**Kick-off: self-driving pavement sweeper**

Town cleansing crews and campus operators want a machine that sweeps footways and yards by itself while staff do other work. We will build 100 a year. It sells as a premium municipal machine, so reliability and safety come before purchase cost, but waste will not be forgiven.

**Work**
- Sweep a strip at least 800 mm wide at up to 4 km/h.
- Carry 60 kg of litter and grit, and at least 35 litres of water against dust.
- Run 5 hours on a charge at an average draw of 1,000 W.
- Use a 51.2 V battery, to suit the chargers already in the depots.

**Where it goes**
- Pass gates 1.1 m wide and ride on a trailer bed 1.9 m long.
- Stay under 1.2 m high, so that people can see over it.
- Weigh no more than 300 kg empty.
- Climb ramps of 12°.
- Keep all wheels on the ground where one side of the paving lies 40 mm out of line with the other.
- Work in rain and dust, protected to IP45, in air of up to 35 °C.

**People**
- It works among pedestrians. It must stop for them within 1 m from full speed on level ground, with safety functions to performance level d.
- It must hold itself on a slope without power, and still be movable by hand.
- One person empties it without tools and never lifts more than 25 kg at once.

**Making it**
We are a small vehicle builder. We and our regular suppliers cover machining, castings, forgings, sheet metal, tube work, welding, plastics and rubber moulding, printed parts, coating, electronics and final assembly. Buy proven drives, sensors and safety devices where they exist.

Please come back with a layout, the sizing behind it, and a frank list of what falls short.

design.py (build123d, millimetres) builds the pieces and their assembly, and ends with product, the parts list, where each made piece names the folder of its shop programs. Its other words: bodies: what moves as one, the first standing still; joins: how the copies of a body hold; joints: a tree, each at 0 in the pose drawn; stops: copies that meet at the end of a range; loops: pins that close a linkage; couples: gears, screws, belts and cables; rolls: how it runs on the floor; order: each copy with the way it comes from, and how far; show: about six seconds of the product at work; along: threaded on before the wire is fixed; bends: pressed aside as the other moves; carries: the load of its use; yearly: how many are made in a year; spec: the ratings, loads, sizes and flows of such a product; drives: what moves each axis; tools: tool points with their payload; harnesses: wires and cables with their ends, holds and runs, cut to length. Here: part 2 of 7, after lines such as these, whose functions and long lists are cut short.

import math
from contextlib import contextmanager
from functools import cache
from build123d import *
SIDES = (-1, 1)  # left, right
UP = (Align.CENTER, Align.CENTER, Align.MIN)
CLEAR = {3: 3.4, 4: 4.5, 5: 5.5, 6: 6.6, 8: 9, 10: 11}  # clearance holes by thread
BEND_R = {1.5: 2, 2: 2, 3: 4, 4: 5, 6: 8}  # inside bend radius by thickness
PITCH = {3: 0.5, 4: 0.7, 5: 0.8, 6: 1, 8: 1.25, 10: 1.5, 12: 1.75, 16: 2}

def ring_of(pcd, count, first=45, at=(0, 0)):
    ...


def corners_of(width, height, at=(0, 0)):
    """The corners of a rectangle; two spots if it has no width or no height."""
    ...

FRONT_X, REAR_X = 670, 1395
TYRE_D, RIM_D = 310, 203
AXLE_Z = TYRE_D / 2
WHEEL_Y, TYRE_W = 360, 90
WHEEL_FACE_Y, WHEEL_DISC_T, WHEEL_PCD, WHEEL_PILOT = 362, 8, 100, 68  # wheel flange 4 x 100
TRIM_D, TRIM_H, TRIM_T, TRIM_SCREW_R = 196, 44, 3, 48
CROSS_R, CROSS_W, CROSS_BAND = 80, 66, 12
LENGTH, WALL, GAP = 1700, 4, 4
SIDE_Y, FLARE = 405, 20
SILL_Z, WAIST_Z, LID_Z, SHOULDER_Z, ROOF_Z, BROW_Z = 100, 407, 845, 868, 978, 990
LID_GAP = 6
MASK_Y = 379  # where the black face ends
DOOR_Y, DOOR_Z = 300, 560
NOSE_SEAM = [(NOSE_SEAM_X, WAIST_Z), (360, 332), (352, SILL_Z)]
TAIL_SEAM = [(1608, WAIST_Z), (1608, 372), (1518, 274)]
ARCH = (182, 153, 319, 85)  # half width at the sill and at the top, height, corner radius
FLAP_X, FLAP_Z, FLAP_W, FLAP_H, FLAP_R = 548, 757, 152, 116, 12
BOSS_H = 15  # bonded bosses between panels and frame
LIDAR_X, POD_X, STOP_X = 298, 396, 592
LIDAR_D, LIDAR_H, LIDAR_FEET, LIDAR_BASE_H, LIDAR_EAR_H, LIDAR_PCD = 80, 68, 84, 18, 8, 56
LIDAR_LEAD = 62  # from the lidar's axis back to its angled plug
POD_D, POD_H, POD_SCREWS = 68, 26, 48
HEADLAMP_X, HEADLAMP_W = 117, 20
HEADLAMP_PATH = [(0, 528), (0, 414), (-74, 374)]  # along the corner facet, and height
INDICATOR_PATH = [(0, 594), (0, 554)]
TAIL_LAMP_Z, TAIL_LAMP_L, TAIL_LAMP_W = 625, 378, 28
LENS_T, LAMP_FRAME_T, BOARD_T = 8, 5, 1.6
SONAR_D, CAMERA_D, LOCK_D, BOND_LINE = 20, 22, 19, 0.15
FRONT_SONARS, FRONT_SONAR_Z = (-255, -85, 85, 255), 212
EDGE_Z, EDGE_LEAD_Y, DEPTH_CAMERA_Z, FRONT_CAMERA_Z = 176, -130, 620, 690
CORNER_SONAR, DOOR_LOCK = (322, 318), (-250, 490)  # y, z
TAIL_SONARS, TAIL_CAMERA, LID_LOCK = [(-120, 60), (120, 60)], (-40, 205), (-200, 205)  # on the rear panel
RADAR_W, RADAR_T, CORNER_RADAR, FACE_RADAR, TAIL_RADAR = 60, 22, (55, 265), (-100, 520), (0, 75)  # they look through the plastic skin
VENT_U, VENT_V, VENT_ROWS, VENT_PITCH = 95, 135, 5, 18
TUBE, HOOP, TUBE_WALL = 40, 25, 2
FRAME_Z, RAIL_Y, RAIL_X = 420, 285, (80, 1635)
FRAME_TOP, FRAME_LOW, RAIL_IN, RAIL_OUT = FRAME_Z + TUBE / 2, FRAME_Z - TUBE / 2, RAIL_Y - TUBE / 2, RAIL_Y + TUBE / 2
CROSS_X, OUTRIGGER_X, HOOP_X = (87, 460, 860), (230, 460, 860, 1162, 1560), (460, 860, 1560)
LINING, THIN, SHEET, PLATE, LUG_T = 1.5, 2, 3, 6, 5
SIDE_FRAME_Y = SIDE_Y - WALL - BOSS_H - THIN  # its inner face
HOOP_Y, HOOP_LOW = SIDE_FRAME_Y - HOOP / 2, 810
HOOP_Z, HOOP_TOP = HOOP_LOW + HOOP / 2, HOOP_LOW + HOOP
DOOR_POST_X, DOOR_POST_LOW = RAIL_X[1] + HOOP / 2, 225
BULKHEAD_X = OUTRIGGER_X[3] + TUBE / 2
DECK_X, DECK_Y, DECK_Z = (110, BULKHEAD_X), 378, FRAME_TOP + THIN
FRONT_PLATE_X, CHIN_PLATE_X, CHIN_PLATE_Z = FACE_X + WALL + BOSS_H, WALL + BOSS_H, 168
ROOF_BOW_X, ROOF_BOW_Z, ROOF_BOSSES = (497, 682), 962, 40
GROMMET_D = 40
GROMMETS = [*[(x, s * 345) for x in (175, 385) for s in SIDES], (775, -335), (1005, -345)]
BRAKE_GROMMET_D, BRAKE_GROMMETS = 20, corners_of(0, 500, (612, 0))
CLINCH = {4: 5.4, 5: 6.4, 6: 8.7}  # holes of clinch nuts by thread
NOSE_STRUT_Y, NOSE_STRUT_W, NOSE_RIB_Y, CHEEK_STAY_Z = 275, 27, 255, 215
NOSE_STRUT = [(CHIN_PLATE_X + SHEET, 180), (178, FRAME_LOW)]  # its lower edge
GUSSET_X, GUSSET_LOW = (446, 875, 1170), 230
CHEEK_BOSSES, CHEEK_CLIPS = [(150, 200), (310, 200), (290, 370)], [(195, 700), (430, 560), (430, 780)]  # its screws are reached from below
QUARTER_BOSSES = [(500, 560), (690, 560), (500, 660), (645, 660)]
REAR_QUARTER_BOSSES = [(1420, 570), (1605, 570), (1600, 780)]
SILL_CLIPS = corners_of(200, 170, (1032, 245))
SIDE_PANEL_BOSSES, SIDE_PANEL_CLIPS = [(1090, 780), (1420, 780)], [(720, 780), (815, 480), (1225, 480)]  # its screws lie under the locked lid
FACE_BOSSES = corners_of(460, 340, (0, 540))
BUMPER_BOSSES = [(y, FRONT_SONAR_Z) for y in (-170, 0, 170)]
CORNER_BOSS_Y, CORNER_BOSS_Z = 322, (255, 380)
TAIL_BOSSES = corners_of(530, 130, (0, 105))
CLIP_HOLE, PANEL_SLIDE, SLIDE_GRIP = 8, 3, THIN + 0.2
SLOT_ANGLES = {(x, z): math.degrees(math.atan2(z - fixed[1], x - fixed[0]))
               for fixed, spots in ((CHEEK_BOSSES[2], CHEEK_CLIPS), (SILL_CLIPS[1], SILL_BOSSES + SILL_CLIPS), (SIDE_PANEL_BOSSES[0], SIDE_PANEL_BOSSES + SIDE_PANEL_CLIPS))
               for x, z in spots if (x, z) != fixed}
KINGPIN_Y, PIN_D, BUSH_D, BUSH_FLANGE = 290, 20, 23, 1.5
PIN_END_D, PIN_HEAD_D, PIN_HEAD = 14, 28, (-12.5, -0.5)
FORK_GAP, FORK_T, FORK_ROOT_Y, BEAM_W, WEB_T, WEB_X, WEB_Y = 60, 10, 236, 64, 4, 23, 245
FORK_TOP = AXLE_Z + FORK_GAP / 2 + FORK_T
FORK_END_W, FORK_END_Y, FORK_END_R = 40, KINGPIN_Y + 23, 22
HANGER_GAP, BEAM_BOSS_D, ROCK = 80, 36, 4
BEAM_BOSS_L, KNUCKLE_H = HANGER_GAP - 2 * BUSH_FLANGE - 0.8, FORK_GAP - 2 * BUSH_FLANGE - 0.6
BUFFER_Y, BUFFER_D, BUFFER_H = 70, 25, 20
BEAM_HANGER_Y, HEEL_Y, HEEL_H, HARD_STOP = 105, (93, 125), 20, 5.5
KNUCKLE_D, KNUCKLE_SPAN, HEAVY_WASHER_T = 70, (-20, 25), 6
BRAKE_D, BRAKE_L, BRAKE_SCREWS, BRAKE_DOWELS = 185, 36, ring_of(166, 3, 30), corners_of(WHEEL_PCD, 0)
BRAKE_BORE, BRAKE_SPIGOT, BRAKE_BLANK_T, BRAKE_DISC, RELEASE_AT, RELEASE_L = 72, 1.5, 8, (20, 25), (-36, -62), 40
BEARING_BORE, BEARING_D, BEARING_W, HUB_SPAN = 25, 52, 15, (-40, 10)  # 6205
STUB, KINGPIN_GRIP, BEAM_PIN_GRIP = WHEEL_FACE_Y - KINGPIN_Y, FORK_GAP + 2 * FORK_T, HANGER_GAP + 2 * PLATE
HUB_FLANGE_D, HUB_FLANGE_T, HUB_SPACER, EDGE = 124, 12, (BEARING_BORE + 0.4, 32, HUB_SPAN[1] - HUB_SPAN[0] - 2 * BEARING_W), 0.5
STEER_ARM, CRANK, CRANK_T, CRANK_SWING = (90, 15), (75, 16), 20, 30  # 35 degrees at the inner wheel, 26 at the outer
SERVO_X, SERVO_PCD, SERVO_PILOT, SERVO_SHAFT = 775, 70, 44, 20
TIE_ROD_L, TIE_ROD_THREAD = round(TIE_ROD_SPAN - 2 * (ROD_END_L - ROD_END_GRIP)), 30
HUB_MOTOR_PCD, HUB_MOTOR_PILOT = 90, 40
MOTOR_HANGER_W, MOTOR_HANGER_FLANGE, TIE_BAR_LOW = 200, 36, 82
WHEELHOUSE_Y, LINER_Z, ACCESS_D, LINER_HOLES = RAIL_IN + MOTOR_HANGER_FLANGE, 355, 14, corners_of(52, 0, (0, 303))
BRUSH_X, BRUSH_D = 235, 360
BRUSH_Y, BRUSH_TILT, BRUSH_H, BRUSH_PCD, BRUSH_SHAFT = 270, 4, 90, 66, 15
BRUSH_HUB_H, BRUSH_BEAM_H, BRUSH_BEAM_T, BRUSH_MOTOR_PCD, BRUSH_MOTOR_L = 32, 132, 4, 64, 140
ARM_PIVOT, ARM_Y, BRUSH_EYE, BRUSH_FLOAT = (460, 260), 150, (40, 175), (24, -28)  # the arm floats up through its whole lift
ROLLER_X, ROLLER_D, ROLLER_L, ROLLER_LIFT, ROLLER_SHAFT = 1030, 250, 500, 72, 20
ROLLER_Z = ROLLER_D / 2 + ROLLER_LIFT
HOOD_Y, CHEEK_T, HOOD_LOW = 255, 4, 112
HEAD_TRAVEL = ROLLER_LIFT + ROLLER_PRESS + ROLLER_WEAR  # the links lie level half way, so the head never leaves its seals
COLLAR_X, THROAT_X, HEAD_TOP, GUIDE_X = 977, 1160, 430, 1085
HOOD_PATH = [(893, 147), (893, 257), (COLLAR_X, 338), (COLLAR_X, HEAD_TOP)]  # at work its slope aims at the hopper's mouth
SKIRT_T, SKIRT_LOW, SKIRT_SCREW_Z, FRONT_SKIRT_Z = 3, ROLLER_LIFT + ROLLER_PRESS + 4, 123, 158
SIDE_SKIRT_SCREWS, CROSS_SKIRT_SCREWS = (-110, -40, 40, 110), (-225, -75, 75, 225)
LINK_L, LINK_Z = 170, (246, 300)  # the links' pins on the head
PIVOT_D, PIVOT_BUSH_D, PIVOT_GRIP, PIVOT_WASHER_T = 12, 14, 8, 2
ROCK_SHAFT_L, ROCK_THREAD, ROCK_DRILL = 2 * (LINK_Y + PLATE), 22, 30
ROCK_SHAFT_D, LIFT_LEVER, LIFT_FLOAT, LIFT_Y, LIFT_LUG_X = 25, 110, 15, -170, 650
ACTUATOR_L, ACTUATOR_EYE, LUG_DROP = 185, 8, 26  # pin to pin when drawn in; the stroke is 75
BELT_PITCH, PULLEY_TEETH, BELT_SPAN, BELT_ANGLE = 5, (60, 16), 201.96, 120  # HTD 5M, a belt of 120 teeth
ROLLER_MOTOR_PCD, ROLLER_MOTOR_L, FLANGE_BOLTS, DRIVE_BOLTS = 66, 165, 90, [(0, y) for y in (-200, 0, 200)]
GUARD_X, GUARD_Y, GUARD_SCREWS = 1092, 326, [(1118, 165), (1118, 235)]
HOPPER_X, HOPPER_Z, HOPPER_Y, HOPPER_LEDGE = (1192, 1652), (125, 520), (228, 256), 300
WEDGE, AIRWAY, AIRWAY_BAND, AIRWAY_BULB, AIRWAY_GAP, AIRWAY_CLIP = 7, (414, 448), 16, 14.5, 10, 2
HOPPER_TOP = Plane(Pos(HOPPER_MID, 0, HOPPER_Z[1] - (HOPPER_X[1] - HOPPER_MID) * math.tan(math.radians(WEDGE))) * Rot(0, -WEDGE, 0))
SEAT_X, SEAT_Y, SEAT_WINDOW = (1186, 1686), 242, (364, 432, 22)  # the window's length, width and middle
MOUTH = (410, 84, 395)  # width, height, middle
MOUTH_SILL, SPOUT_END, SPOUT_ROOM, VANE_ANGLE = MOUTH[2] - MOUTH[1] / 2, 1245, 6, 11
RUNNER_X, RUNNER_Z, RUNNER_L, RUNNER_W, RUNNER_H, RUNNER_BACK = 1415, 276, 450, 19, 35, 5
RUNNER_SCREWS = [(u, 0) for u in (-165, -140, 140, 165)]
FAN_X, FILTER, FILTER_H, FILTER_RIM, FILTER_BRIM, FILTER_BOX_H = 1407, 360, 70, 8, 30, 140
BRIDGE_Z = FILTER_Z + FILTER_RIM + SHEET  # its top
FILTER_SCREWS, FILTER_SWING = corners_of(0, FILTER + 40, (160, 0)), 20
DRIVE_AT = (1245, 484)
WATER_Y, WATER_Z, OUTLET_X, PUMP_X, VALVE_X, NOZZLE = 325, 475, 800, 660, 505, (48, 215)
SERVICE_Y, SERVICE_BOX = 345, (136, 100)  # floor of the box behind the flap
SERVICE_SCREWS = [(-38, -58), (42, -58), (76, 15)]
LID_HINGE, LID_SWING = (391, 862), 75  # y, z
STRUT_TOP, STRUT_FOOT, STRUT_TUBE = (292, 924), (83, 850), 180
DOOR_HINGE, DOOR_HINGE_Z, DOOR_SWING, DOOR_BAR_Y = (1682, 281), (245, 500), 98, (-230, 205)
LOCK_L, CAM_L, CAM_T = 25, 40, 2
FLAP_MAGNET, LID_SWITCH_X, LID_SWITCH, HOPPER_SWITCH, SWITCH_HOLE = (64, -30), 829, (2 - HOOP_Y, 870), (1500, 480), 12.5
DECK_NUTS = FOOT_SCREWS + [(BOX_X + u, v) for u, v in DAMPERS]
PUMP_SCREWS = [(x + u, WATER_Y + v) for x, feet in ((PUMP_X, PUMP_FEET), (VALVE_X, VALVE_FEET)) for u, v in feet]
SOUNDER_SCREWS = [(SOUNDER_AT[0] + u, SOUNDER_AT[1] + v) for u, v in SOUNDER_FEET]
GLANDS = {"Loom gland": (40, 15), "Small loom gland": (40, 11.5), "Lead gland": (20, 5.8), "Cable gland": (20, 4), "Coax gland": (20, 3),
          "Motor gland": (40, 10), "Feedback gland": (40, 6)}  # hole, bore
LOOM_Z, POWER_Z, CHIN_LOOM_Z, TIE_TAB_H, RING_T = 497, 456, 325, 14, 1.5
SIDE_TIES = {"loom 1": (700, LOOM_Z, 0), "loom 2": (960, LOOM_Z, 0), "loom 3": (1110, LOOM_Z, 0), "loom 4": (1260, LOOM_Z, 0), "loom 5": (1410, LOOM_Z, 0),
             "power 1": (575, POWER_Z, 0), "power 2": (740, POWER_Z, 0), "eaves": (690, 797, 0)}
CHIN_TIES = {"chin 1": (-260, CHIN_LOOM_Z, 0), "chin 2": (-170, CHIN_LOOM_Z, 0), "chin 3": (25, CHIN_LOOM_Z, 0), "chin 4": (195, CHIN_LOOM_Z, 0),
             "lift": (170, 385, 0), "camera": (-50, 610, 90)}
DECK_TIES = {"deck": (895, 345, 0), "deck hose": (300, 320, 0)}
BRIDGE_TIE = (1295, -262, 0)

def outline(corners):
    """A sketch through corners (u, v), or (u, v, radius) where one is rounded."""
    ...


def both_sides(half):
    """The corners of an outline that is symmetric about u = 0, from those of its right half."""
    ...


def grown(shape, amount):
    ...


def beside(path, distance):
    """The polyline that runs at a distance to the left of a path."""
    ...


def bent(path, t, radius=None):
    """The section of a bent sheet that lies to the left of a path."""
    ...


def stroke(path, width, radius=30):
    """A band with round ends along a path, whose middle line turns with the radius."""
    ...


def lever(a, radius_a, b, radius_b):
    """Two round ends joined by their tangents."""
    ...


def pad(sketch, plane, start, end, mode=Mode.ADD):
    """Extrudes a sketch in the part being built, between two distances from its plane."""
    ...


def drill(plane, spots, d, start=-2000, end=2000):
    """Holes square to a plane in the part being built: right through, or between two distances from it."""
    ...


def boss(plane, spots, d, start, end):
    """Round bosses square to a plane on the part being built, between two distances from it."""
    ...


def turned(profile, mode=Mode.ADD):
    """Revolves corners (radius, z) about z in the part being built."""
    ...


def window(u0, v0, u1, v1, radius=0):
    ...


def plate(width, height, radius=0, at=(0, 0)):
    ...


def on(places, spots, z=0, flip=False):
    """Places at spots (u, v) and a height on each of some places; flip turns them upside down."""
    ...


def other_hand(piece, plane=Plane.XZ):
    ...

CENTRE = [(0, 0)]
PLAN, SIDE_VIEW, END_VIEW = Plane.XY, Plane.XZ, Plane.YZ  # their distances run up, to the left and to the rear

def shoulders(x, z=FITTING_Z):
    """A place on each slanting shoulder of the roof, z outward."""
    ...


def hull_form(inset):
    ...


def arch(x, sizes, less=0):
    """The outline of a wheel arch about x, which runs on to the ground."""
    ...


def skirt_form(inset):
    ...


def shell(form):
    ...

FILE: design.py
@cache
def make_left_sill():
    knee, hip, foot = NOSE_SEAM
    top, bend, end = TAIL_SEAM
    with BuildPart() as sill:
        add(shell(skirt_form))
        seams = outline([knee, (*hip, 40), (foot[0], SILL_Z - GAP / 2), (end[0], SILL_Z - GAP / 2), end, (*bend, 30), top])
        pad(grown(seams, -GAP / 2), SIDE_VIEW, MASK_Y, 500, Mode.INTERSECT)
        for x in (FRONT_X, REAR_X):
            pad(arch(x, ARCH), SIDE_VIEW, 0, 500, Mode.SUBTRACT)
    return sill.part


def make_right_sill():
    return other_hand(make_left_sill())


@cache
def make_left_rear_corner():
    top, bend, end = TAIL_SEAM
    with BuildPart() as corner:
        add(shell(skirt_form))
        seams = outline([top, (*bend, 30), end, (end[0], SILL_Z + 6), (LENGTH + 50, SILL_Z + 6), (LENGTH + 50, WAIST_Z)])
        pad(grown(seams, -GAP / 2), SIDE_VIEW, DOOR_Y + GAP / 2, 500, Mode.INTERSECT)
        pad(arch(REAR_X, ARCH), SIDE_VIEW, 0, 500, Mode.SUBTRACT)
        drill(END_VIEW, [(-CORNER_SONAR[0], CORNER_SONAR[1])], SONAR_D + 0.5)
    return corner.part


def make_right_rear_corner():
    return other_hand(make_left_rear_corner())


def vent_slots():
    """The fan's outlet, too narrow for a finger, in the part being built."""
    with BuildSketch() as slots:
        with Locations(*[(VENT_U, VENT_V + k * VENT_PITCH) for k in range(VENT_ROWS)]):
            SlotOverall(130, 10)
    pad(slots.sketch, PLAN, -30, 0, Mode.SUBTRACT)


def make_rear_panel():
    with BuildPart() as panel:
        pad(window(-DOOR_Y + GAP / 2, GAP / 2, DOOR_Y - GAP / 2, LID_Z - LID_GAP / 2 - DOOR_Z, 3), PLAN, -WALL, 0)
        drill(PLAN, TAIL_SONARS, SONAR_D + 0.5)
        drill(PLAN, [TAIL_CAMERA], CAMERA_D + 0.5)
        drill(PLAN, [LID_LOCK], LOCK_D + 0.3)
        vent_slots()
    return panel.part


def make_rear_door():
    with BuildPart() as door:
        add(shell(hull_form))
        pad(window(-DOOR_Y + GAP / 2, SILL_Z + 8, DOOR_Y - GAP / 2, DOOR_Z - GAP / 2), END_VIEW, REAR_X, LENGTH + 50, Mode.INTERSECT)
        drill(END_VIEW, [DOOR_LOCK], LOCK_D + 0.3)
    return door.part


# ---------------------------------------------------------------- lamps, roof fittings, wheels

def make_headlamp_lens():
    with BuildPart() as lens:
        pad(stroke(HEADLAMP_PATH, HEADLAMP_W), PLAN, -LENS_T / 2, LENS_T / 2)
    return lens.part


def make_indicator_lens():
    with BuildPart() as lens:
        pad(stroke(INDICATOR_PATH, HEADLAMP_W), PLAN, -LENS_T / 2, LENS_T / 2)
    return lens.part


FRONT_LAMP_PATH = [INDICATOR_PATH[0], *HEADLAMP_PATH[1:]]


def make_headlamp_frame():
    with BuildPart() as frame:
        pad(stroke(FRONT_LAMP_PATH, HEADLAMP_W + 12), PLAN, -LAMP_FRAME_T / 2, LAMP_FRAME_T / 2)
        pad(stroke(FRONT_LAMP_PATH, HEADLAMP_W - 5), PLAN, -LAMP_FRAME_T, LAMP_FRAME_T, Mode.SUBTRACT)
    return frame.part


def make_left_headlamp_board():
    with BuildPart() as board:
        pad(stroke(FRONT_LAMP_PATH, HEADLAMP_W + 12), PLAN, 0, BOARD_T)
    return board.part


def make_right_headlamp_board():
    return other_hand(make_left_headlamp_board(), Plane.YZ)


def make_tail_lens():
    with BuildPart() as lens:
        pad(plate(TAIL_LAMP_L, TAIL_LAMP_W, 10), PLAN, 0, LENS_T + 2)
    return lens.part


def make_tail_lamp_frame():
    with BuildPart() as frame:
        pad(plate(TAIL_LAMP_L + 24, TAIL_LAMP_W + 6, 5), PLAN, 0, LAMP_FRAME_T)
        pad(plate(TAIL_LAMP_L - 10, TAIL_LAMP_W - 8, 6), PLAN, 0, LAMP_FRAME_T, Mode.SUBTRACT)
    return frame.part


def make_tail_lamp_board():
    with BuildPart() as board:
        pad(plate(TAIL_LAMP_L + 24, TAIL_LAMP_W + 6, 5), PLAN, 0, BOARD_T)
    return board.part


def lidar_base_outline():
    """A square with waisted sides and an ear at each corner."""
    tip, waist = LIDAR_FEET / 2 + 13, LIDAR_D / 2 + 4
    quarter = [(waist, 22, 20), (tip, tip, 9), (22, waist, 20)]
    return outline([(*tuple(Vector(u, v).rotate(Axis.Z, 90 * k))[:2], r) for k in range(4) for u, v, r in quarter])


@cache
def make_lidar_base():
    with BuildPart() as base:
        pad(lidar_base_outline(), PLAN, 0, LIDAR_EAR_H)
        Cylinder(LIDAR_D / 2 + 2, LIDAR_BASE_H, align=UP)
        drill(PLAN, corners_of(LIDAR_FEET, LIDAR_FEET), CLEAR[5])
        drill(PLAN, ring_of(LIDAR_PCD, 4), CLEAR[4])
        drill(PLAN, ring_of(LIDAR_PCD, 4), 9, 0, LIDAR_EAR_H)  # counterbores
    return base.part


def make_lidar_body():
    with BuildPart() as body:
        Cylinder(LIDAR_D / 2, 16, align=UP)
        boss(END_VIEW, [(0, 6)], 12, 0, LIDAR_LEAD)
        boss(PLAN, [(LIDAR_LEAD, 0)], 15, -LIDAR_BASE_H - 8, 13)
        drill(PLAN, ring_of(LIDAR_PCD, 4), 4, 0, 9)
    return body.part


def make_lidar_window():
    with BuildPart() as glass:
        boss(PLAN, CENTRE, LIDAR_D - 5, 16, 48)
    return glass.part


def make_lidar_cap():
    with BuildPart() as cap:
        turned([(0, 48), (LIDAR_D / 2, 48), (LIDAR_D / 2, LIDAR_H - 1, 9), (12, LIDAR_H + 3, 40), (0, LIDAR_H + 3)])
    return cap.part


def make_camera_pod():
    lead = LIDAR_X + LIDAR_LEAD - POD_X
    with BuildPart() as pod:
        turned([(0, 0), (POD_D / 2, 0), (POD_D / 2 - 3, POD_H, 12), (0, POD_H)])
        with BuildPart() as cowl:  # over the lidar's plug
            pad(lever((lead, 0), 11, (lead + 10, 0), 11), PLAN, 0, LIDAR_BASE_H + 18)
            fillet(cowl.edges().group_by(Axis.Z)[-1], 6)
        drill(PLAN, [(lead, 0)], 17, 0, LIDAR_BASE_H + 14.5)
        pad(window(lead - 20, -7, lead, 7), PLAN, 0, LIDAR_BASE_H + 13.5, Mode.SUBTRACT)
        drill(PLAN, CENTRE, CAMERA_D + 0.5)
        drill(PLAN, CENTRE, 36, 0, POD_H - WALL)
        drill(PLAN, corners_of(0, POD_SCREWS), 3.1, 0, 12)
    return pod.part


@cache
def make_tyre():
    """Tubeless 90/60-8, about z, with z = 0 at the wheel's mounting face."""
    mid, half, r = WHEEL_Y - WHEEL_FACE_Y, TYRE_W / 2, TYRE_D / 2
    with BuildPart() as tyre:
        turned([(v, mid + u, *rest) for u, v, *rest in both_sides([(half - 8, RIM_D / 2), (half - 8, RIM_D / 2 + 9), (half, RIM_D / 2 + 18, 14), (half, r, 22)])])
        turned([(v, mid + u, *rest) for u, v, *rest in both_sides([(half - 16, RIM_D / 2 - 1), (half - 7, r - 11, 16)])], Mode.SUBTRACT)
        for z in (-19, -7, 7, 19):  # tread grooves
            turned([(r - 4, mid + z - 2), (r + 1, mid + z - 2), (r + 1, mid + z + 2), (r - 4, mid + z + 2)], Mode.SUBTRACT)
    return tyre.part


def make_rim():
    mid, half, r = WHEEL_Y - WHEEL_FACE_Y, TYRE_W / 2 - 8, RIM_D / 2
    with BuildPart() as rim:
        turned([(v, mid + u) for u, v in both_sides([(half + 4, r - 5), (half + 4, r + 8), (half, r + 8), (half, r)])])
        Cylinder(r - 3, WHEEL_DISC_T, align=UP)
        drill(PLAN, CENTRE, WHEEL_PILOT + 0.2)
        drill(PLAN, ring_of(WHEEL_PCD, 4), CLEAR[10])
        drill(PLAN, ring_of(2 * TRIM_SCREW_R, 4, 0), 5)
    return rim.part


def cross(less=0):
    """The four-lobed figure of the wheel trims."""
    tip, half = CROSS_R - less, CROSS_W / 2 - less
    quarter = [(tip, -half + 3, 24 - less), (tip, half - 3, 24 - less), (half + 2, half + 2, 8 + less)]
    return outline([(*tuple(Vector(u, v).rotate(Axis.Z, 90 * k))[:2], r) for k in range(4) for u, v, r in quarter])


@cache
def make_wheel_trim():
    posts, r = ring_of(2 * TRIM_SCREW_R, 4, 0), TRIM_D / 2
    with BuildPart() as trim:
        turned([(0, TRIM_H), (r - 11, TRIM_H, 10), (r, TRIM_H - 2), (r, TRIM_H - 4.5), (r - 11, TRIM_H - TRIM_T), (0, TRIM_H - TRIM_T)])
        turned([(0, TRIM_H), (18, TRIM_H), (17, TRIM_H + 0.5), (0, TRIM_H + 0.5)])
        with Locations(*on([Pos()], posts, WHEEL_DISC_T)):
            Cone(7.5, 8.5, TRIM_H - 1 - WHEEL_DISC_T, align=UP)
        underside = trim.faces().sort_by_distance((0, 0, TRIM_H - TRIM_T))[0]
        fillet([root for wire in underside.inner_wires() for root in wire.edges()], TRIM_T / 2)
        with Locations(*on([Pos()], posts, WHEEL_DISC_T + TRIM_T)):
            Cone(5, 6, TRIM_H - TRIM_T - WHEEL_DISC_T, align=UP, mode=Mode.SUBTRACT)
        drill(PLAN, posts, CLEAR[5])
    return trim.part


@cache
def make_trim_cross():
    with BuildPart() as figure:
        pad(cross(), PLAN, 0, TRIM_T)
        pad(cross(CROSS_BAND), PLAN, 0, TRIM_T, Mode.SUBTRACT)
    return figure.part


# ---------------------------------------------------------------- the welded frame

@cache
def box_tube(width, height, length):
    with BuildPart() as tube:
        pad(plate(width, height, 2 * TUBE_WALL), PLAN, -length / 2, length / 2)
        pad(plate(width - 2 * TUBE_WALL, height - 2 * TUBE_WALL, TUBE_WALL), PLAN, -length, length, Mode.SUBTRACT)
    return tube.part


def make_rail():
    return box_tube(TUBE, TUBE, RAIL_X[1] - RAIL_X[0])


def make_cross_member():
    return box_tube(TUBE, TUBE, 2 * RAIL_IN)


def make_axle_member():
    return box_tube(HANGER_GAP, TUBE, 2 * RAIL_IN)


def make_outrigger():
    return box_tube(TUBE, TUBE, SIDE_FRAME_Y - RAIL_OUT)


def make_tie_bar():
    return box_tube(TUBE, TUBE / 2, 2 * RAIL_IN)


def make_deck_beam():
    """Carries the deck's rear edge from above, and leaves the way to the hopper free below it."""
    return box_tube(TUBE / 2, TUBE, 2 * RAIL_Y)


def make_post():
    return box_tube(HOOP, HOOP, HOOP_LOW - FRAME_TOP)


def make_top_rail():
    return box_tube(HOOP, HOOP, RAIL_X[1] - OUTRIGGER_X[0])


def make_hoop_bar():
    return box_tube(HOOP, HOOP, 2 * HOOP_Y - HOOP)


def make_door_post():
    return box_tube(HOOP, HOOP, HOOP_TOP - DOOR_POST_LOW)


def make_hopper_rail():
    with BuildPart() as rail:
        pad(window(BULKHEAD_X + THIN - RUNNER_X, -TUBE / 2, RUNNER_SCREWS[-1][0] + 20, TUBE / 2), SIDE_VIEW, -LUG_T / 2, LUG_T / 2)
        drill(SIDE_VIEW, RUNNER_SCREWS, CLEAR[6])
    return rail.part


def tie_slots(plane, spots, sides=(1,)):
    """A pair of slots for a cable tie at each (u, v, the cable's angle), in the part being built."""
    for u, v, angle in spots:
        with BuildSketch() as slots:
            with Locations(*[Pos(u, s * v) * Rot(0, 0, angle) for s in sides]):
                with GridLocations(0, 8, 1, 2):
                    SlotOverall(8, 3)
        pad(slots.sketch, plane, -10, 10, Mode.SUBTRACT)


def make_deck():
    with BuildPart() as deck:
        pad(outline([(x, y, 6) for y, x in both_sides([(DECK_Y - 70, DECK_X[0]), (DECK_Y, DECK_X[0] + 40), (DECK_Y, DECK_X[1])])]), PLAN, 0, THIN)
        for x in HOOP_X[:2]:
            for s in SIDES:
                pad(plate(HOOP + 12, 2 * HOOP, 4, (x, s * DECK_Y)), PLAN, 0, THIN, Mode.SUBTRACT)
        drill(PLAN, GROMMETS, GROMMET_D)
        drill(PLAN, BRAKE_GROMMETS, BRAKE_GROMMET_D)
        drill(PLAN, DECK_NUTS, CLINCH[6])
        drill(PLAN, PUMP_SCREWS + SOUNDER_SCREWS, CLINCH[4])
        tie_slots(PLAN, DECK_TIES.values(), SIDES)
    return deck.part


def liner_path(x, less=0):
    half = [(-212 + less, 125), (-195 + less, 290 - less / 2), (-135 + less / 2, LINER_Z - less)]
    return [(x + u, z) for u, z in both_sides(half)]


@cache
def make_side_frame():
    rear = RAIL_X[1]
    with BuildPart() as frame:
        pad(outline([(110, 165, 8), (380, 165, 20), (400, 125, 8), *liner_path(FRONT_X, 4), *liner_path(REAR_X, 4), (rear, 125, 5),
                     (rear, HOOP_TOP - 5, 5), (215, HOOP_TOP - 5, 8), (170, 740, 8), (170, 385, 8), (110, 320, 8)]), SIDE_VIEW, -THIN / 2, THIN / 2)
        for opening in (window(215, 470, 415, 785, 20), window(185, 235, 350, 335, 20), window(530, 480, 660, 625, 20), window(955, 150, 1110, 385, 20),
                        window(712, 515, 835, 760, 20), window(1445, 520, 1540, 760, 20), window(505, 380, 815, 430, 20), window(1205, 385, 1515, 465, 20),
                        window(270, 390, 415, 445, 20), window(905, 410, 1120, 475, 20), window(640, 685, 692, 770, 15),
                        outline([(1285, 530, 12), (1395, 530, 12), (1395, 695, 12)]),
                        outline([(895, 510, 20), (1230, 510, 20), (1390, 750, 20), (895, 750, 20)]),
                        plate(SERVICE_BOX[0] + 1, SERVICE_BOX[1] + 1, 6, (FLAP_X, FLAP_Z))):
            pad(opening, SIDE_VIEW, -THIN, THIN, Mode.SUBTRACT)
        drill(SIDE_VIEW, CHEEK_BOSSES + QUARTER_BOSSES + REAR_QUARTER_BOSSES + SIDE_PANEL_BOSSES[:1], CLEAR[6])
        drill(SIDE_VIEW, SILL_CLIPS[1:2], CLIP_HOLE)
        with BuildSketch(SIDE_VIEW):
            with Locations(*[Pos(spot) * Rot(0, 0, angle) for spot, angle in SLOT_ANGLES.items()]):
                SlotCenterToCenter(2 * PANEL_SLIDE, CLIP_HOLE)
        extrude(amount=THIN, both=True, mode=Mode.SUBTRACT)
        drill(SIDE_VIEW, [(FLAP_X + u, FLAP_Z + v) for u, v in SERVICE_SCREWS], CLINCH[4])
        tie_slots(SIDE_VIEW, SIDE_TIES.values())
    return frame.part


def make_arch_liner():
    with BuildPart() as liner:
        pad(bent(liner_path(0), THIN), PLAN, -46, 0)
    return liner.part


def make_rear_arch_liner():
    """Covers the tyre from its inner side out to the side frame; its tongue shuts the channel of the motor hanger."""
    with BuildPart() as liner:
        pad(bent(liner_path(0), THIN), PLAN, WHEELHOUSE_Y - SIDE_FRAME_Y, 0)
        half, root, tip = MOTOR_HANGER_W / 2 - PLATE - 0.5, WHEELHOUSE_Y - SIDE_FRAME_Y, RAIL_IN + PLATE - SIDE_FRAME_Y
        pad(outline(both_sides([(half, tip, BEND_R[PLATE]), (half, root)])), SIDE_VIEW, -LINER_Z - THIN, -LINER_Z)
        drill(SIDE_VIEW, [(u, y - SIDE_FRAME_Y) for u, y in LINER_HOLES], GLANDS["Motor gland"][0])
    return liner.part


def make_arch_lip():
    """Carries a rear liner on outside the side frame, under the gap between that and the panels."""
    with BuildPart() as lip:
        pad(bent(liner_path(0), LINING), PLAN, THIN, SIDE_Y - WALL - SIDE_FRAME_Y)
    return lip.part


def wheelhouse_wall(screws):
    """Shuts a rear wheelhouse on the inside, between the liner and a flange of the motor hanger. Two of the runner's screws are driven through it."""
    rim, flange = beside(liner_path(0), 2 * THIN)[:3], -MOTOR_HANGER_W / 2
    with BuildPart() as wall:
        pad(outline([*[(*corner, 4) for corner in rim], (flange, rim[-1][1]), (flange, rim[0][1])]), SIDE_VIEW, -LINING / 2, LINING / 2)
        drill(SIDE_VIEW, [(-abs(RUNNER_X + u - REAR_X), RUNNER_Z) for u, _ in screws], ACCESS_D)
    return wall.part


def make_wheelhouse_fore_wall():
    return wheelhouse_wall(RUNNER_SCREWS[:2])


def make_wheelhouse_aft_wall():
    return wheelhouse_wall(RUNNER_SCREWS[2:])


def make_front_plate():
    path = [(FRONT_PLATE_X, 735), (FRONT_PLATE_X, 305), (CHIN_PLATE_X, 250), (CHIN_PLATE_X, CHIN_PLATE_Z), (NOZZLE[0] + 16, CHIN_PLATE_Z)]
    with BuildPart() as front:
        pad(bent(path, SHEET), SIDE_VIEW, -280, 280)
        pad(plate(2 * NOZZLE[1] - 60, 60, 6, (0, CHIN_PLATE_Z - 9)), END_VIEW, 0, 100, Mode.SUBTRACT)
        for opening in (plate(440, 120, 20, (0, 518)), *[plate(120, 105, 20, (s * 140, 650)) for s in SIDES]):
            pad(opening, END_VIEW, 0, 100, Mode.SUBTRACT)
        drill(END_VIEW, FACE_BOSSES + BUMPER_BOSSES, CLEAR[6])
        drill(END_VIEW, [*[(y, FRONT_SONAR_Z) for y in FRONT_SONARS], (0, FRONT_CAMERA_Z), (0, DEPTH_CAMERA_Z)], 26)
        drill(END_VIEW, corners_of(60, 0, (0, DEPTH_CAMERA_Z)), CLEAR[4])
        drill(PLAN, corners_of(0, 2 * NOZZLE[1], (NOZZLE[0], 0)), CLEAR[8], CHIN_PLATE_Z, CHIN_PLATE_Z + SHEET)
        tie_slots(END_VIEW.offset(FRONT_PLATE_X), CHIN_TIES.values())
    return front.part


def flat(corners, view, t):
    """A plain plate, half of it on each side of the view's plane."""
    with BuildPart() as part:
        pad(outline(corners), view, -t / 2, t / 2)
    return part.part


def make_nose_strut():
    """Takes a knock on the bumper to the rail."""
    (x, z), (top_x, top_z) = NOSE_STRUT
    return flat([*NOSE_STRUT, (top_x - NOSE_STRUT_W, top_z), (x, z + 38)], SIDE_VIEW, PLATE)


def make_nose_rib():
    x = FRONT_PLATE_X + SHEET
    return flat([(x, FRAME_TOP), (x + TUBE - 2, FRAME_TOP), (x + 15, 730, 5), (x, 730)], SIDE_VIEW, SHEET)


def make_cheek_stay():
    y = NOSE_STRUT_Y + PLATE / 2
    return flat([(25, y), (52, y), (150, SIDE_FRAME_Y), (118, SIDE_FRAME_Y)], PLAN, SHEET)


def make_sill_gusset():
    return flat([(RAIL_OUT + 4, FRAME_LOW), (SIDE_FRAME_Y - 15, GUSSET_LOW, 5), (SIDE_FRAME_Y, GUSSET_LOW), (SIDE_FRAME_Y, FRAME_LOW)], END_VIEW, SHEET)


def make_corner_stay():
    x, y = RAIL_X[1], RAIL_Y - 9
    return flat([(x - 15, y, 5), (x, y), (x, SIDE_FRAME_Y), (x - 30, SIDE_FRAME_Y)], PLAN, PLATE)


def make_deck_stop():
    """Keeps tank or battery from sliding."""
    return flat(both_sides([(18, 0), (8, 30, 4)]), END_VIEW, PLATE)


def make_rear_frame():
    face, half = -WALL - BOSS_H, RAIL_Y + HOOP / 2 + SHEET
    with BuildPart() as frame:
        pad(bent([(half, face - 36), (half, face), (-half, face), (-half, face - 36)], SHEET), SIDE_VIEW, -250, -15)
        drill(PLAN, TAIL_BOSSES, CLEAR[6])
        drill(PLAN, [*TAIL_SONARS, TAIL_CAMERA], 28)
        vent_slots()
        for opening in (plate(170, 80, 8, TAIL_RADAR), window(-245, 35, -150, 160, 15), window(-130, 130, 10, 175, 15), window(175, 35, 245, 230, 15)):
            pad(opening, PLAN, -30, 0, Mode.SUBTRACT)
        pad(window(LID_LOCK[0] - 25, LID_LOCK[1] - 25, LID_LOCK[0] + CAM_L + 10, 300, 8), PLAN, -30, 0, Mode.SUBTRACT)
    return frame.part


def make_bulkhead():
    edge, low = RAIL_IN - 1, RUNNER_Z - TUBE / 2 - 5
    with BuildPart() as wall:
        pad(outline(both_sides([(edge - 50, HOPPER_LEDGE + 10, 10), (edge - 20, low, 4), (edge, low, 4), (edge, DECK_Z + TUBE - 8, 4)])), END_VIEW, 0, THIN)
        pad(plate(*MOUTH[:2], BEND_R[THIN], (0, MOUTH[2])), END_VIEW, 0, THIN, Mode.SUBTRACT)
    return wall.part


def make_spout():
    """Reaches through the hopper's mouth and over the fronts of the bins; the drawer leaves it behind."""
    half = MOUTH[0] / 2
    with BuildPart() as spout:
        pad(bent(both_sides([(half, MOUTH_SILL + MOUTH[1] - SPOUT_ROOM), (half, MOUTH_SILL)]), THIN), END_VIEW, BULKHEAD_X + THIN, SPOUT_END)
    return spout.part


def make_spout_vane():
    """Two of them part the stream ahead of each gap between the bins."""
    length, height = SPOUT_END - BULKHEAD_X - 2 * THIN, MOUTH[1] - SPOUT_ROOM
    return flat([(0, 0), (length, 0), (length, height, 6), (0, height)], SIDE_VIEW, THIN)


def on_seat(x):
    """The spot (x, z) on the underside of the airway seat."""
    face = HOPPER_TOP.offset(AIRWAY_GAP).origin
    return x, face.Z + (x - face.X) * math.tan(math.radians(WEDGE))


def make_airway_seat():
    """Its lands run on behind both cross bars of the hopper's gasket until that is free, so the gasket meets no edge."""
    front, rear = SEAT_X
    with BuildPart() as seat:
        pad(bent([(front, BRIDGE_Z - SHEET), on_seat(front), on_seat(rear)], LINING), SIDE_VIEW, -SEAT_Y, SEAT_Y)
        pad(plate(*SEAT_WINDOW[:2], 6, (SEAT_WINDOW[2], 0)), HOPPER_TOP, 0, 2 * AIRWAY_GAP, Mode.SUBTRACT)
    return seat.part


def make_seat_cheek():
    """Seam welded to seat and bridge, it shuts the wedge between them."""
    return flat([*[(x, z - LINING) for x, z in map(on_seat, SEAT_X)], *[(x, BRIDGE_Z - SHEET) for x in SEAT_X[::-1]]], SIDE_VIEW, LINING)


def make_filter_hook():
    """The filter's front rim slides up its ramp, and swings on its crest."""
    return flat([(-16, FILTER_RIM), (-9, FILTER_RIM), (-9, 0), (0, 0), (20, -10, 2), (18, -16, 2), (-16, -16, 4)], SIDE_VIEW, PLATE)


def make_filter_bridge():
    with BuildPart() as bridge:
        pad(bent([(RAIL_Y, FRAME_TOP), (RAIL_Y, BRIDGE_Z), (-RAIL_Y, BRIDGE_Z), (-RAIL_Y, FRAME_TOP)], SHEET), END_VIEW, BULKHEAD_X, RAIL_X[1] - 7)
        pad(window(FAN_X, -HOPPER_Y[1], SEAT_X[1], HOPPER_Y[1], 8), PLAN, BRIDGE_Z - SHEET, BRIDGE_Z)
        pad(plate(FILTER + 4, FILTER + 4, 18, (FAN_X, 0)), PLAN, BRIDGE_Z - SHEET, BRIDGE_Z, Mode.SUBTRACT)
        drill(PLAN, [(FAN_X + u, v) for u, v in FILTER_SCREWS], CLEAR[5])
        drill(SIDE_VIEW, corners_of(0, 56, DRIVE_AT), CLINCH[4])
        tie_slots(PLAN.offset(BRIDGE_Z), [BRIDGE_TIE])
        pad(window(1300, FRAME_TOP + 16, 1465, BRIDGE_Z - 22, 20), SIDE_VIEW, -RAIL_OUT, RAIL_OUT, Mode.SUBTRACT)
        drill(SIDE_VIEW, [HOPPER_SWITCH], SWITCH_HOLE, 0, 500)
    return bridge.part


def beam_hanger(hole, knee):
    with BuildPart() as hanger:
        pad(outline(both_sides([(BEAM_HANGER_Y, FRAME_TOP - 10 - AXLE_Z, 4), *knee, (22, -25, 14)])), END_VIEW, -PLATE / 2, PLATE / 2)
        drill(END_VIEW, CENTRE, hole)
        pad(plate(120, 110, 25, (0, 160)), END_VIEW, -PLATE, PLATE, Mode.SUBTRACT)
    return hanger.part


def make_front_beam_hanger():
    return beam_hanger(PIN_D, [(BEAM_HANGER_Y, 57, 20)])


def make_rear_beam_hanger():
    """Its heels are the beam's hard stops: once a buffer has given, the top flange lands flat on one, before the tyre reaches its liner."""
    root, tip = (Vector(y, FORK_TOP - AXLE_Z).rotate(Axis.Z, HARD_STOP) for y in HEEL_Y)
    return beam_hanger(PIN_END_D, [(BEAM_HANGER_Y, tip.Y + 2 * HEEL_H, 20), (tip.X, tip.Y + HEEL_H, 20), (tip.X, tip.Y, 2), (root.X, root.Y, 6)])


def make_hanger_box():
    """Closes the beam's hangers to a box; its floor is what the buffers meet."""
    floor = Vector(BUFFER_Y + BUFFER_D / 2, FORK_TOP + BUFFER_H - AXLE_Z).rotate(Axis.Z, ROCK).Y
    with BuildPart() as box:
        pad(bent(both_sides([(-98, 200), (-98, round(floor, 1))]), SHEET), END_VIEW, -HANGER_GAP / 2, HANGER_GAP / 2)
    return box.part


def make_motor_hanger():
    with BuildPart() as hanger:
        edge = -MOTOR_HANGER_W / 2
        pad(bent(both_sides([(edge, MOTOR_HANGER_FLANGE), (edge, 0)]), PLATE), SIDE_VIEW, AXLE_Z - FRAME_LOW, AXLE_Z - TIE_BAR_LOW)
        drill(PLAN, CENTRE, HUB_MOTOR_PILOT + 0.3)
        drill(PLAN, ring_of(HUB_MOTOR_PCD, 4), CLEAR[10])
    return hanger.part

def hanger(drops, front, foot):
    """A plate under a rail, with a bush at each drop."""
    low = -max(drops) - foot
    with BuildPart() as part:
        pad(outline([(-front, 0), (45, 0), *both_sides([(foot, low, foot - 3)])]), SIDE_VIEW, -PLATE / 2, PLATE / 2)
        drill(SIDE_VIEW, [(0, -drop) for drop in drops], PIVOT_BUSH_D)
    return part.part


def make_arm_hanger():
    return hanger([FRAME_LOW - ARM_PIVOT[1]], 45, 16)


def make_link_hanger():
    return hanger([FRAME_LOW - z + HEAD_TRAVEL / 2 for z in LINK_Z], 12, 12)  # straight in front, where the tyre passes at full lock


def lug(width, reach, radius, hole, t):
    """Stands on z = 0, with its eye at the reach."""
    with BuildPart() as part:
        pad(outline(both_sides([(width / 2, 0), (radius, reach + radius, radius - 1)])), SIDE_VIEW, -t / 2, t / 2)
        drill(SIDE_VIEW, [(0, reach)], hole)
    return part.part


def make_actuator_lug():
    return lug(30, LUG_DROP, 10, ACTUATOR_EYE, PLATE)


def make_strut_lug():
    return lug(24, STRUT_FOOT[1] - HOOP_TOP, 8, 5, LUG_T)


def make_switch_lug():
    return lug(20, LID_SWITCH[1] - HOOP_TOP, 11, SWITCH_HOLE, LUG_T)


def make_tie_tab():
    with BuildPart() as tab:
        pad(outline(both_sides([(12, 0), (12, TIE_TAB_H, 4)])), SIDE_VIEW, -SHEET / 2, SHEET / 2)
        pad(plate(12, 5, 2, (0, TIE_TAB_H / 2)), SIDE_VIEW, -SHEET, SHEET, Mode.SUBTRACT)
    return tab.part


def make_hinge_lug():
    """Reaches over the lid's edge, which swings in under it and meets it as the struts reach their end."""
    y, z = LID_HINGE
    with BuildPart() as part:
        pad(outline([(362, HOOP_TOP), (380, HOOP_TOP), (380, z - 6, 2), (y + 6, z - 6, 5.5), (y + 6, z + 6, 5.5), (362, z + 6, 8)]), END_VIEW, -LUG_T / 2, LUG_T / 2)
        drill(END_VIEW, [LID_HINGE], 5)
    return part.part


def make_door_lug():
    return lug(16, DOOR_HINGE[0] - DOOR_POST_X - HOOP / 2, 8, 5, LUG_T)


def make_door_keeper():
    x, y = LENGTH - LOCK_L + 0.2, -RAIL_Y - HOOP / 2
    with BuildPart() as keeper:
        pad(bent([(x, -RAIL_IN - 3), (x, y), (RAIL_X[1] + 8, y)], SHEET), PLAN, -15, 15)
    return keeper.part


def make_corner_bracket():
    x, half = LENGTH - WALL - BOSS_H, (CORNER_BOSS_Z[1] - CORNER_BOSS_Z[0]) / 2
    with BuildPart() as bracket:
        pad(bent([(x, CORNER_BOSS_Y - 12), (x, 350), (x - 34, SIDE_FRAME_Y), (1612, SIDE_FRAME_Y)], SHEET), PLAN, -half - 14, half + 14)
        drill(END_VIEW, corners_of(0, 2 * half, (CORNER_BOSS_Y, 0)), CLEAR[6])
        pad(plate(44, 34, 8, (CORNER_BOSS_Y - 9, 0)), END_VIEW, x - 10, x, Mode.SUBTRACT)
    return bracket.part


def bow(width, top):
    """A strip from one top rail to the other, a boss's height inside the shoulders."""
    corner = SIDE_Y + SHOULDER_Z - (WALL + BOSS_H) * math.sqrt(2)
    pad(bent(both_sides([(HOOP_Y + 5, HOOP_TOP), (HOOP_Y + 5, corner - HOOP_Y - 5), (corner - top, top)]), SHEET), END_VIEW, -width / 2, width / 2)


def make_lidar_bow():
    with BuildPart() as strip:
        bow(LIDAR_FEET + 16, BROW_Z - 12)
        for place in shoulders(0):
            drill(Plane(place), corners_of(LIDAR_FEET, LIDAR_FEET), CLINCH[5], -30, 0)
    return strip.part


def make_roof_bow():
    with BuildPart() as strip:
        bow(ROOF_BOSSES + 32, ROOF_BOW_Z)
        for place in shoulders(0):
            drill(Plane(place), corners_of(ROOF_BOSSES, 0), CLEAR[6], -30, 0)
        drill(PLAN, CENTRE, 28)
    return strip.part


# ---------------------------------------------------------------- front axle

def beam_corners():
    """The fork's end is rounded about the kingpin, so the brake plate passes it from lock to lock."""
    return [(BEAM_W / 2, FORK_ROOT_Y, 60), (FORK_END_W / 2, FORK_END_Y, FORK_END_R), (-FORK_END_W / 2, FORK_END_Y, FORK_END_R), (-BEAM_W / 2, FORK_ROOT_Y, 60)]


def make_beam_bottom():
    with BuildPart() as flange:
        pad(outline([(x, y, r) for y, x, r in both_sides([(y, x, r) for x, y, r in beam_corners()])]), PLAN, 0, FORK_T)
        drill(PLAN, corners_of(0, 2 * KINGPIN_Y), PIN_END_D)
    return flange.part


def make_beam_top():
    servo = (SERVO_X - FRONT_X, 0)
    half = [(servo[0] + 50, 45, 25), (70, 125, 20), (BEAM_W / 2, 135, 12), *beam_corners()]
    with BuildPart() as flange:
        pad(outline([(x, y, r) for y, x, r in both_sides([(y, x, r) for x, y, r in half])]), PLAN, 0, FORK_T)
        pad(plate(18, 204, 5, (HANGER_GAP / 2 + PLATE / 2, 0)), PLAN, 0, FORK_T, Mode.SUBTRACT)  # the rear hanger passes here
        drill(PLAN, corners_of(0, 2 * KINGPIN_Y), PIN_D)
        drill(PLAN, corners_of(0, 2 * BUFFER_Y), 6)
        drill(PLAN, [servo], SERVO_PILOT + 0.4)
        drill(PLAN, ring_of(SERVO_PCD, 4, at=servo), CLEAR[8])
    return flange.part


def make_beam_web():
    with BuildPart() as web:
        pad(plate(2 * WEB_Y, FORK_GAP), END_VIEW, -WEB_T / 2, WEB_T / 2)
        drill(END_VIEW, CENTRE, BEAM_BOSS_D + 0.2)
    return web.part


def sleeve(bore, d, length):
    r, big = bore / 2, d / 2
    with BuildPart() as part:
        turned([(r + EDGE, 0), (big - EDGE, 0), (big, EDGE), (big, length - EDGE), (big - EDGE, length), (r + EDGE, length), (r, length - EDGE), (r, EDGE)])
    return part.part


def make_beam_boss():
    return sleeve(BUSH_D, BEAM_BOSS_D, BEAM_BOSS_L)


def threaded_end(d, start, length):
    """Corners of a shaft's threaded end, from its shoulder on."""
    return [(d / 2, start), (d / 2, start + length - 1.5), (d / 2 - 1.5, start + length), (0, start + length)]


def pin_profile(grip, t):
    """The nut clamps the fork's far plate, t thick, to the shoulder; the head stands clear, so the fork isn't drawn shut."""
    r, small, (top, neck), shoulder = PIN_D / 2 - 0.02, PIN_END_D / 2 - 0.02, PIN_HEAD, grip - t
    return [(0, top), (PIN_HEAD_D / 2, top), (PIN_HEAD_D / 2, neck), (r, neck), (r, shoulder - EDGE), (r - EDGE, shoulder), (small, shoulder),
            (small, grip - 1), (small - EDGE, grip - 0.5), *threaded_end(12, grip - 0.5, 24)]


def headed_pin(grip, t):
    with BuildPart() as pin:
        turned(pin_profile(grip, t))
        drill(END_VIEW, [(0, sum(PIN_HEAD) / 2)], 6)  # a bar holds it here while the nut is turned
    return pin.part


def make_kingpin():
    return headed_pin(KINGPIN_GRIP, FORK_T)


def make_beam_pin():
    return headed_pin(BEAM_PIN_GRIP, PLATE)


def knuckle_profile():
    r, (back, head), seat, end = BEARING_BORE / 2, KNUCKLE_SPAN, STUB + HUB_SPAN[0], STUB + HUB_SPAN[1] - 1
    return [(0, back), (KNUCKLE_D / 2, back), (KNUCKLE_D / 2, head), (16, head), (16, seat), (r, seat), (r, end - 1), (r - 1, end), *threaded_end(16, end, 30)]


def make_knuckle():
    with BuildPart() as knuckle:
        turned(knuckle_profile())
        pad(plate(2 * KNUCKLE_D, KNUCKLE_H), PLAN, -200, 200, Mode.INTERSECT)
        drill(SIDE_VIEW, CENTRE, BUSH_D)
    return knuckle.part


def make_steering_arm():
    x, inward = STEER_ARM
    with BuildPart() as arm:
        pad(outline([(KNUCKLE_D / 2, -16), (x + 13, -inward - 14, 11), (x + 13, -inward + 12, 11), (KNUCKLE_D / 2, 16)]), SIDE_VIEW, -FORK_T / 2, FORK_T / 2)
        drill(SIDE_VIEW, [(x, -inward)], 10)
    return arm.part


def brake_plate_blank():
    with BuildPart() as blank:
        pad(outline([(u, v, 10) for u, v in ring_of(BRAKE_D + 20, 3, 30)]), PLAN, 0, BRAKE_BLANK_T)
        drill(PLAN, CENTRE, 32.3)
    return blank.part


def make_brake_plate():
    """Its face and the spigot for the brake's bore are cut after welding, true to the stub axle."""
    r = BRAKE_BORE / 2 - 0.02
    with BuildPart() as carrier:
        add(brake_plate_blank())
        turned([(0, LUG_T + BRAKE_SPIGOT), (r, LUG_T + BRAKE_SPIGOT), (r, LUG_T), (BRAKE_D, LUG_T), (BRAKE_D, BRAKE_BLANK_T), (0, BRAKE_BLANK_T)], Mode.SUBTRACT)
        drill(PLAN, BRAKE_SCREWS, CLEAR[5])
    return carrier.part


def keyed(d, width, height, start, end, mode):
    """A shaft with its parallel key toward +x, or the bore for them (DIN 6885)."""
    with Locations((0, 0, start)):
        Cylinder(d / 2, end - start, align=UP, mode=mode)
    pad(window(0, -width / 2, d / 2 + height, width / 2), PLAN, start, end, mode)


def make_steering_crank():
    reach, half = CRANK
    with BuildPart() as crank:
        pad(outline([(x, y, r) for y, x, r in both_sides([(20, -21, 19), (half + 15, reach + 14, 13)])]), PLAN, 0, CRANK_T)
        keyed(SERVO_SHAFT, 6, 2.8, 0, CRANK_T, Mode.SUBTRACT)
        drill(PLAN, corners_of(0, 2 * half, (reach, 0)), 10)
    return crank.part


def make_tie_rod():
    with BuildPart() as rod:
        Cylinder(5, TIE_ROD_L)
        chamfer(rod.edges().filter_by(GeomType.CIRCLE), 0.8)
    return rod.part


def hub_ends():
    """The outside and the bore of each end of a front hub, from its end face inward."""
    seat, barrel = (BEARING_D - 0.02) / 2, WHEEL_PILOT / 2  # the seats are N7
    return [([(barrel - 1, z), (barrel, z - s), (barrel, flange), (HUB_FLANGE_D / 2, flange)],
             [(seat + 1, z), (seat, z - s), (seat, z - s * BEARING_W), (seat - 3, z - s * BEARING_W)])
            for s, z, flange in zip(SIDES, HUB_SPAN, (-HUB_FLANGE_T, 0))]


def make_front_hub():
    (back, back_seat), (front, front_seat) = hub_ends()
    with BuildPart() as hub:
        turned([*back, *front[::-1], *front_seat, *back_seat[::-1]])
        drill(PLAN, ring_of(WHEEL_PCD, 4), 10)
        drill(PLAN, BRAKE_DOWELS, 8)
    return hub.part


def make_hub_spacer():
    return sleeve(*HUB_SPACER)


# ---------------------------------------------------------------- brush arm and roller head

BRUSHES = Pos(BRUSH_X, 0, BRUSH_D / 2 * math.sin(math.radians(BRUSH_TILT))) * Rot(0, -BRUSH_TILT, 0)  # between the tips of their bristles
ROLLER = (ROLLER_X, ROLLER_Z)
ROLLER_MOTOR = tuple(Vector(ROLLER) + Vector(BELT_SPAN, 0).rotate(Axis.Z, BELT_ANGLE))[:2]


def tapped_bar(d, length, thread, thread_depth, drill_depth):
    half, core = length / 2, (thread - PITCH[thread]) / 2
    with BuildPart() as bar:
        Cylinder(d / 2, length)
        drill(PLAN, CENTRE, thread, half - thread_depth, half)
        drill(PLAN, CENTRE, thread, -half, thread_depth - half)
        for s in SIDES:  # tap drill
            turned([(0, s * half), (core, s * half), (core, s * (half - drill_depth + 0.6 * core)), (0, s * (half - drill_depth))], Mode.SUBTRACT)
    return bar.part


def make_rock_shaft():
    return tapped_bar(ROCK_SHAFT_D, ROCK_SHAFT_L, 10, ROCK_THREAD, ROCK_DRILL)


def make_brush_beam():
    with BuildPart() as beam:
        pad(bent(both_sides([(58, BRUSH_BEAM_H - 28), (58, BRUSH_BEAM_H)]), BRUSH_BEAM_T), SIDE_VIEW, -BRUSH_Y - 45, BRUSH_Y + 45)
        for s in SIDES:
            drill(PLAN, [(0, s * BRUSH_Y)], 40.3)
            drill(PLAN, ring_of(BRUSH_MOTOR_PCD, 4, at=(0, s * BRUSH_Y)), CLEAR[6])
    return beam.part


def make_brush_arm():
    x, _, z = (BRUSHES.inverse() * Pos(ARM_PIVOT[0], 0, ARM_PIVOT[1])).position
    with BuildPart() as arm:
        pad(outline([(-45, BRUSH_BEAM_H), (48, BRUSH_BEAM_H), (x + 32, z - 12, 20), (x + 14, z + 30, 20), (-45, BRUSH_BEAM_H + 22, 8)]), SIDE_VIEW, -PLATE / 2, PLATE / 2)
        drill(SIDE_VIEW, [(x, z)], ROCK_SHAFT_D + 0.2)
    return arm.part


def float_slot(eye, far_end):
    """In the part being built: the load hangs on the actuator's pin at the eye, and rides up over a bump along the slot."""
    r = ACTUATOR_EYE / 2 + 0.1
    pad(lever(eye, r, far_end, r), SIDE_VIEW, -PLATE, PLATE, Mode.SUBTRACT)


def make_brush_lug():
    reach, (u, v) = BRUSH_EYE[1] - BRUSH_BEAM_H, BRUSH_FLOAT
    with BuildPart() as part:
        pad(outline([(-45, 0), (8, 0), (u, reach + v), (0, reach)]), SIDE_VIEW, -PLATE / 2, PLATE / 2)
        pad(lever((0, reach), 11, (u, reach + v), 11), SIDE_VIEW, -PLATE / 2, PLATE / 2)
        float_slot((0, reach), (u, reach + v))
    return part.part


def link(shape, root_hole):
    with BuildPart() as part:
        pad(shape, SIDE_VIEW, -PLATE / 2, PLATE / 2)
        drill(SIDE_VIEW, CENTRE, root_hole)
        drill(SIDE_VIEW, [(LINK_L, 0)], PIVOT_BUSH_D)
    return part.part


def make_upper_link():
    """It dips under the roller motor's screws."""
    tip = LINK_L + 13
    return link(outline([(-19, -23, 20), (90, -23, 40), (tip, -13, 12), (tip, 13, 12), (150, 13, 20), (90, 5, 20), (22, 5, 6), (14, 19, 8), (-19, 19, 18)]),
                ROCK_SHAFT_D + 0.2)


def make_lower_link():
    return link(lever((0, 0), 13, (LINK_L, 0), 13), 10)


def make_lift_lever():
    tip = LIFT_LEVER + 11
    with BuildPart() as part:
        pad(outline([(-20, -20, 19), (tip, -LIFT_FLOAT - 10, 9), (tip, 10, 10), (-20, 22, 19)]), SIDE_VIEW, -PLATE / 2, PLATE / 2)
        drill(SIDE_VIEW, CENTRE, ROCK_SHAFT_D + 0.2)
        float_slot((LIFT_LEVER, 0), (LIFT_LEVER, -LIFT_FLOAT))
    return part.part


def head_cheek(top):
    pad(outline([(886, HOOD_LOW, 4), (1168, HOOD_LOW, 4), (1168, HEAD_TOP, 4), *top]), SIDE_VIEW, -CHEEK_T / 2, CHEEK_T / 2)
    drill(SIDE_VIEW, [ROLLER], ROLLER_SHAFT + 15)
    drill(SIDE_VIEW, corners_of(FLANGE_BOLTS, 0, ROLLER), CLEAR[10])
    drill(SIDE_VIEW, [(ROLLER_X, z) for z in LINK_Z], 10.2)
    drill(SIDE_VIEW, [(ROLLER_X + u, SKIRT_SCREW_Z) for u in SIDE_SKIRT_SCREWS], CLEAR[5])


def make_idler_cheek():
    with BuildPart() as cheek:
        head_cheek([(COLLAR_X - 8, HEAD_TOP, 4), (COLLAR_X - 8, 341, 20), (886, 261, 20)])
    return cheek.part


def make_drive_cheek():
    with BuildPart() as cheek:
        head_cheek([(886, HEAD_TOP, 30)])
        drill(SIDE_VIEW, GUARD_SCREWS, 4)
        with BuildSketch(SIDE_VIEW):  # the motor slides in these to tension the belt
            with Locations(ROLLER_MOTOR):
                SlotCenterToCenter(5, 31, rotation=BELT_ANGLE)
            with Locations(*ring_of(ROLLER_MOTOR_PCD, 4, BELT_ANGLE, ROLLER_MOTOR)):
                SlotCenterToCenter(5, CLEAR[5], rotation=BELT_ANGLE)
        extrude(amount=CHEEK_T, both=True, mode=Mode.SUBTRACT)
    return cheek.part


def make_hood():
    with BuildPart() as hood:
        pad(bent(HOOD_PATH, THIN), SIDE_VIEW, -HOOD_Y, HOOD_Y)
        drill(END_VIEW, [(y, FRONT_SKIRT_Z) for y in CROSS_SKIRT_SCREWS], CLEAR[5])
    return hood.part
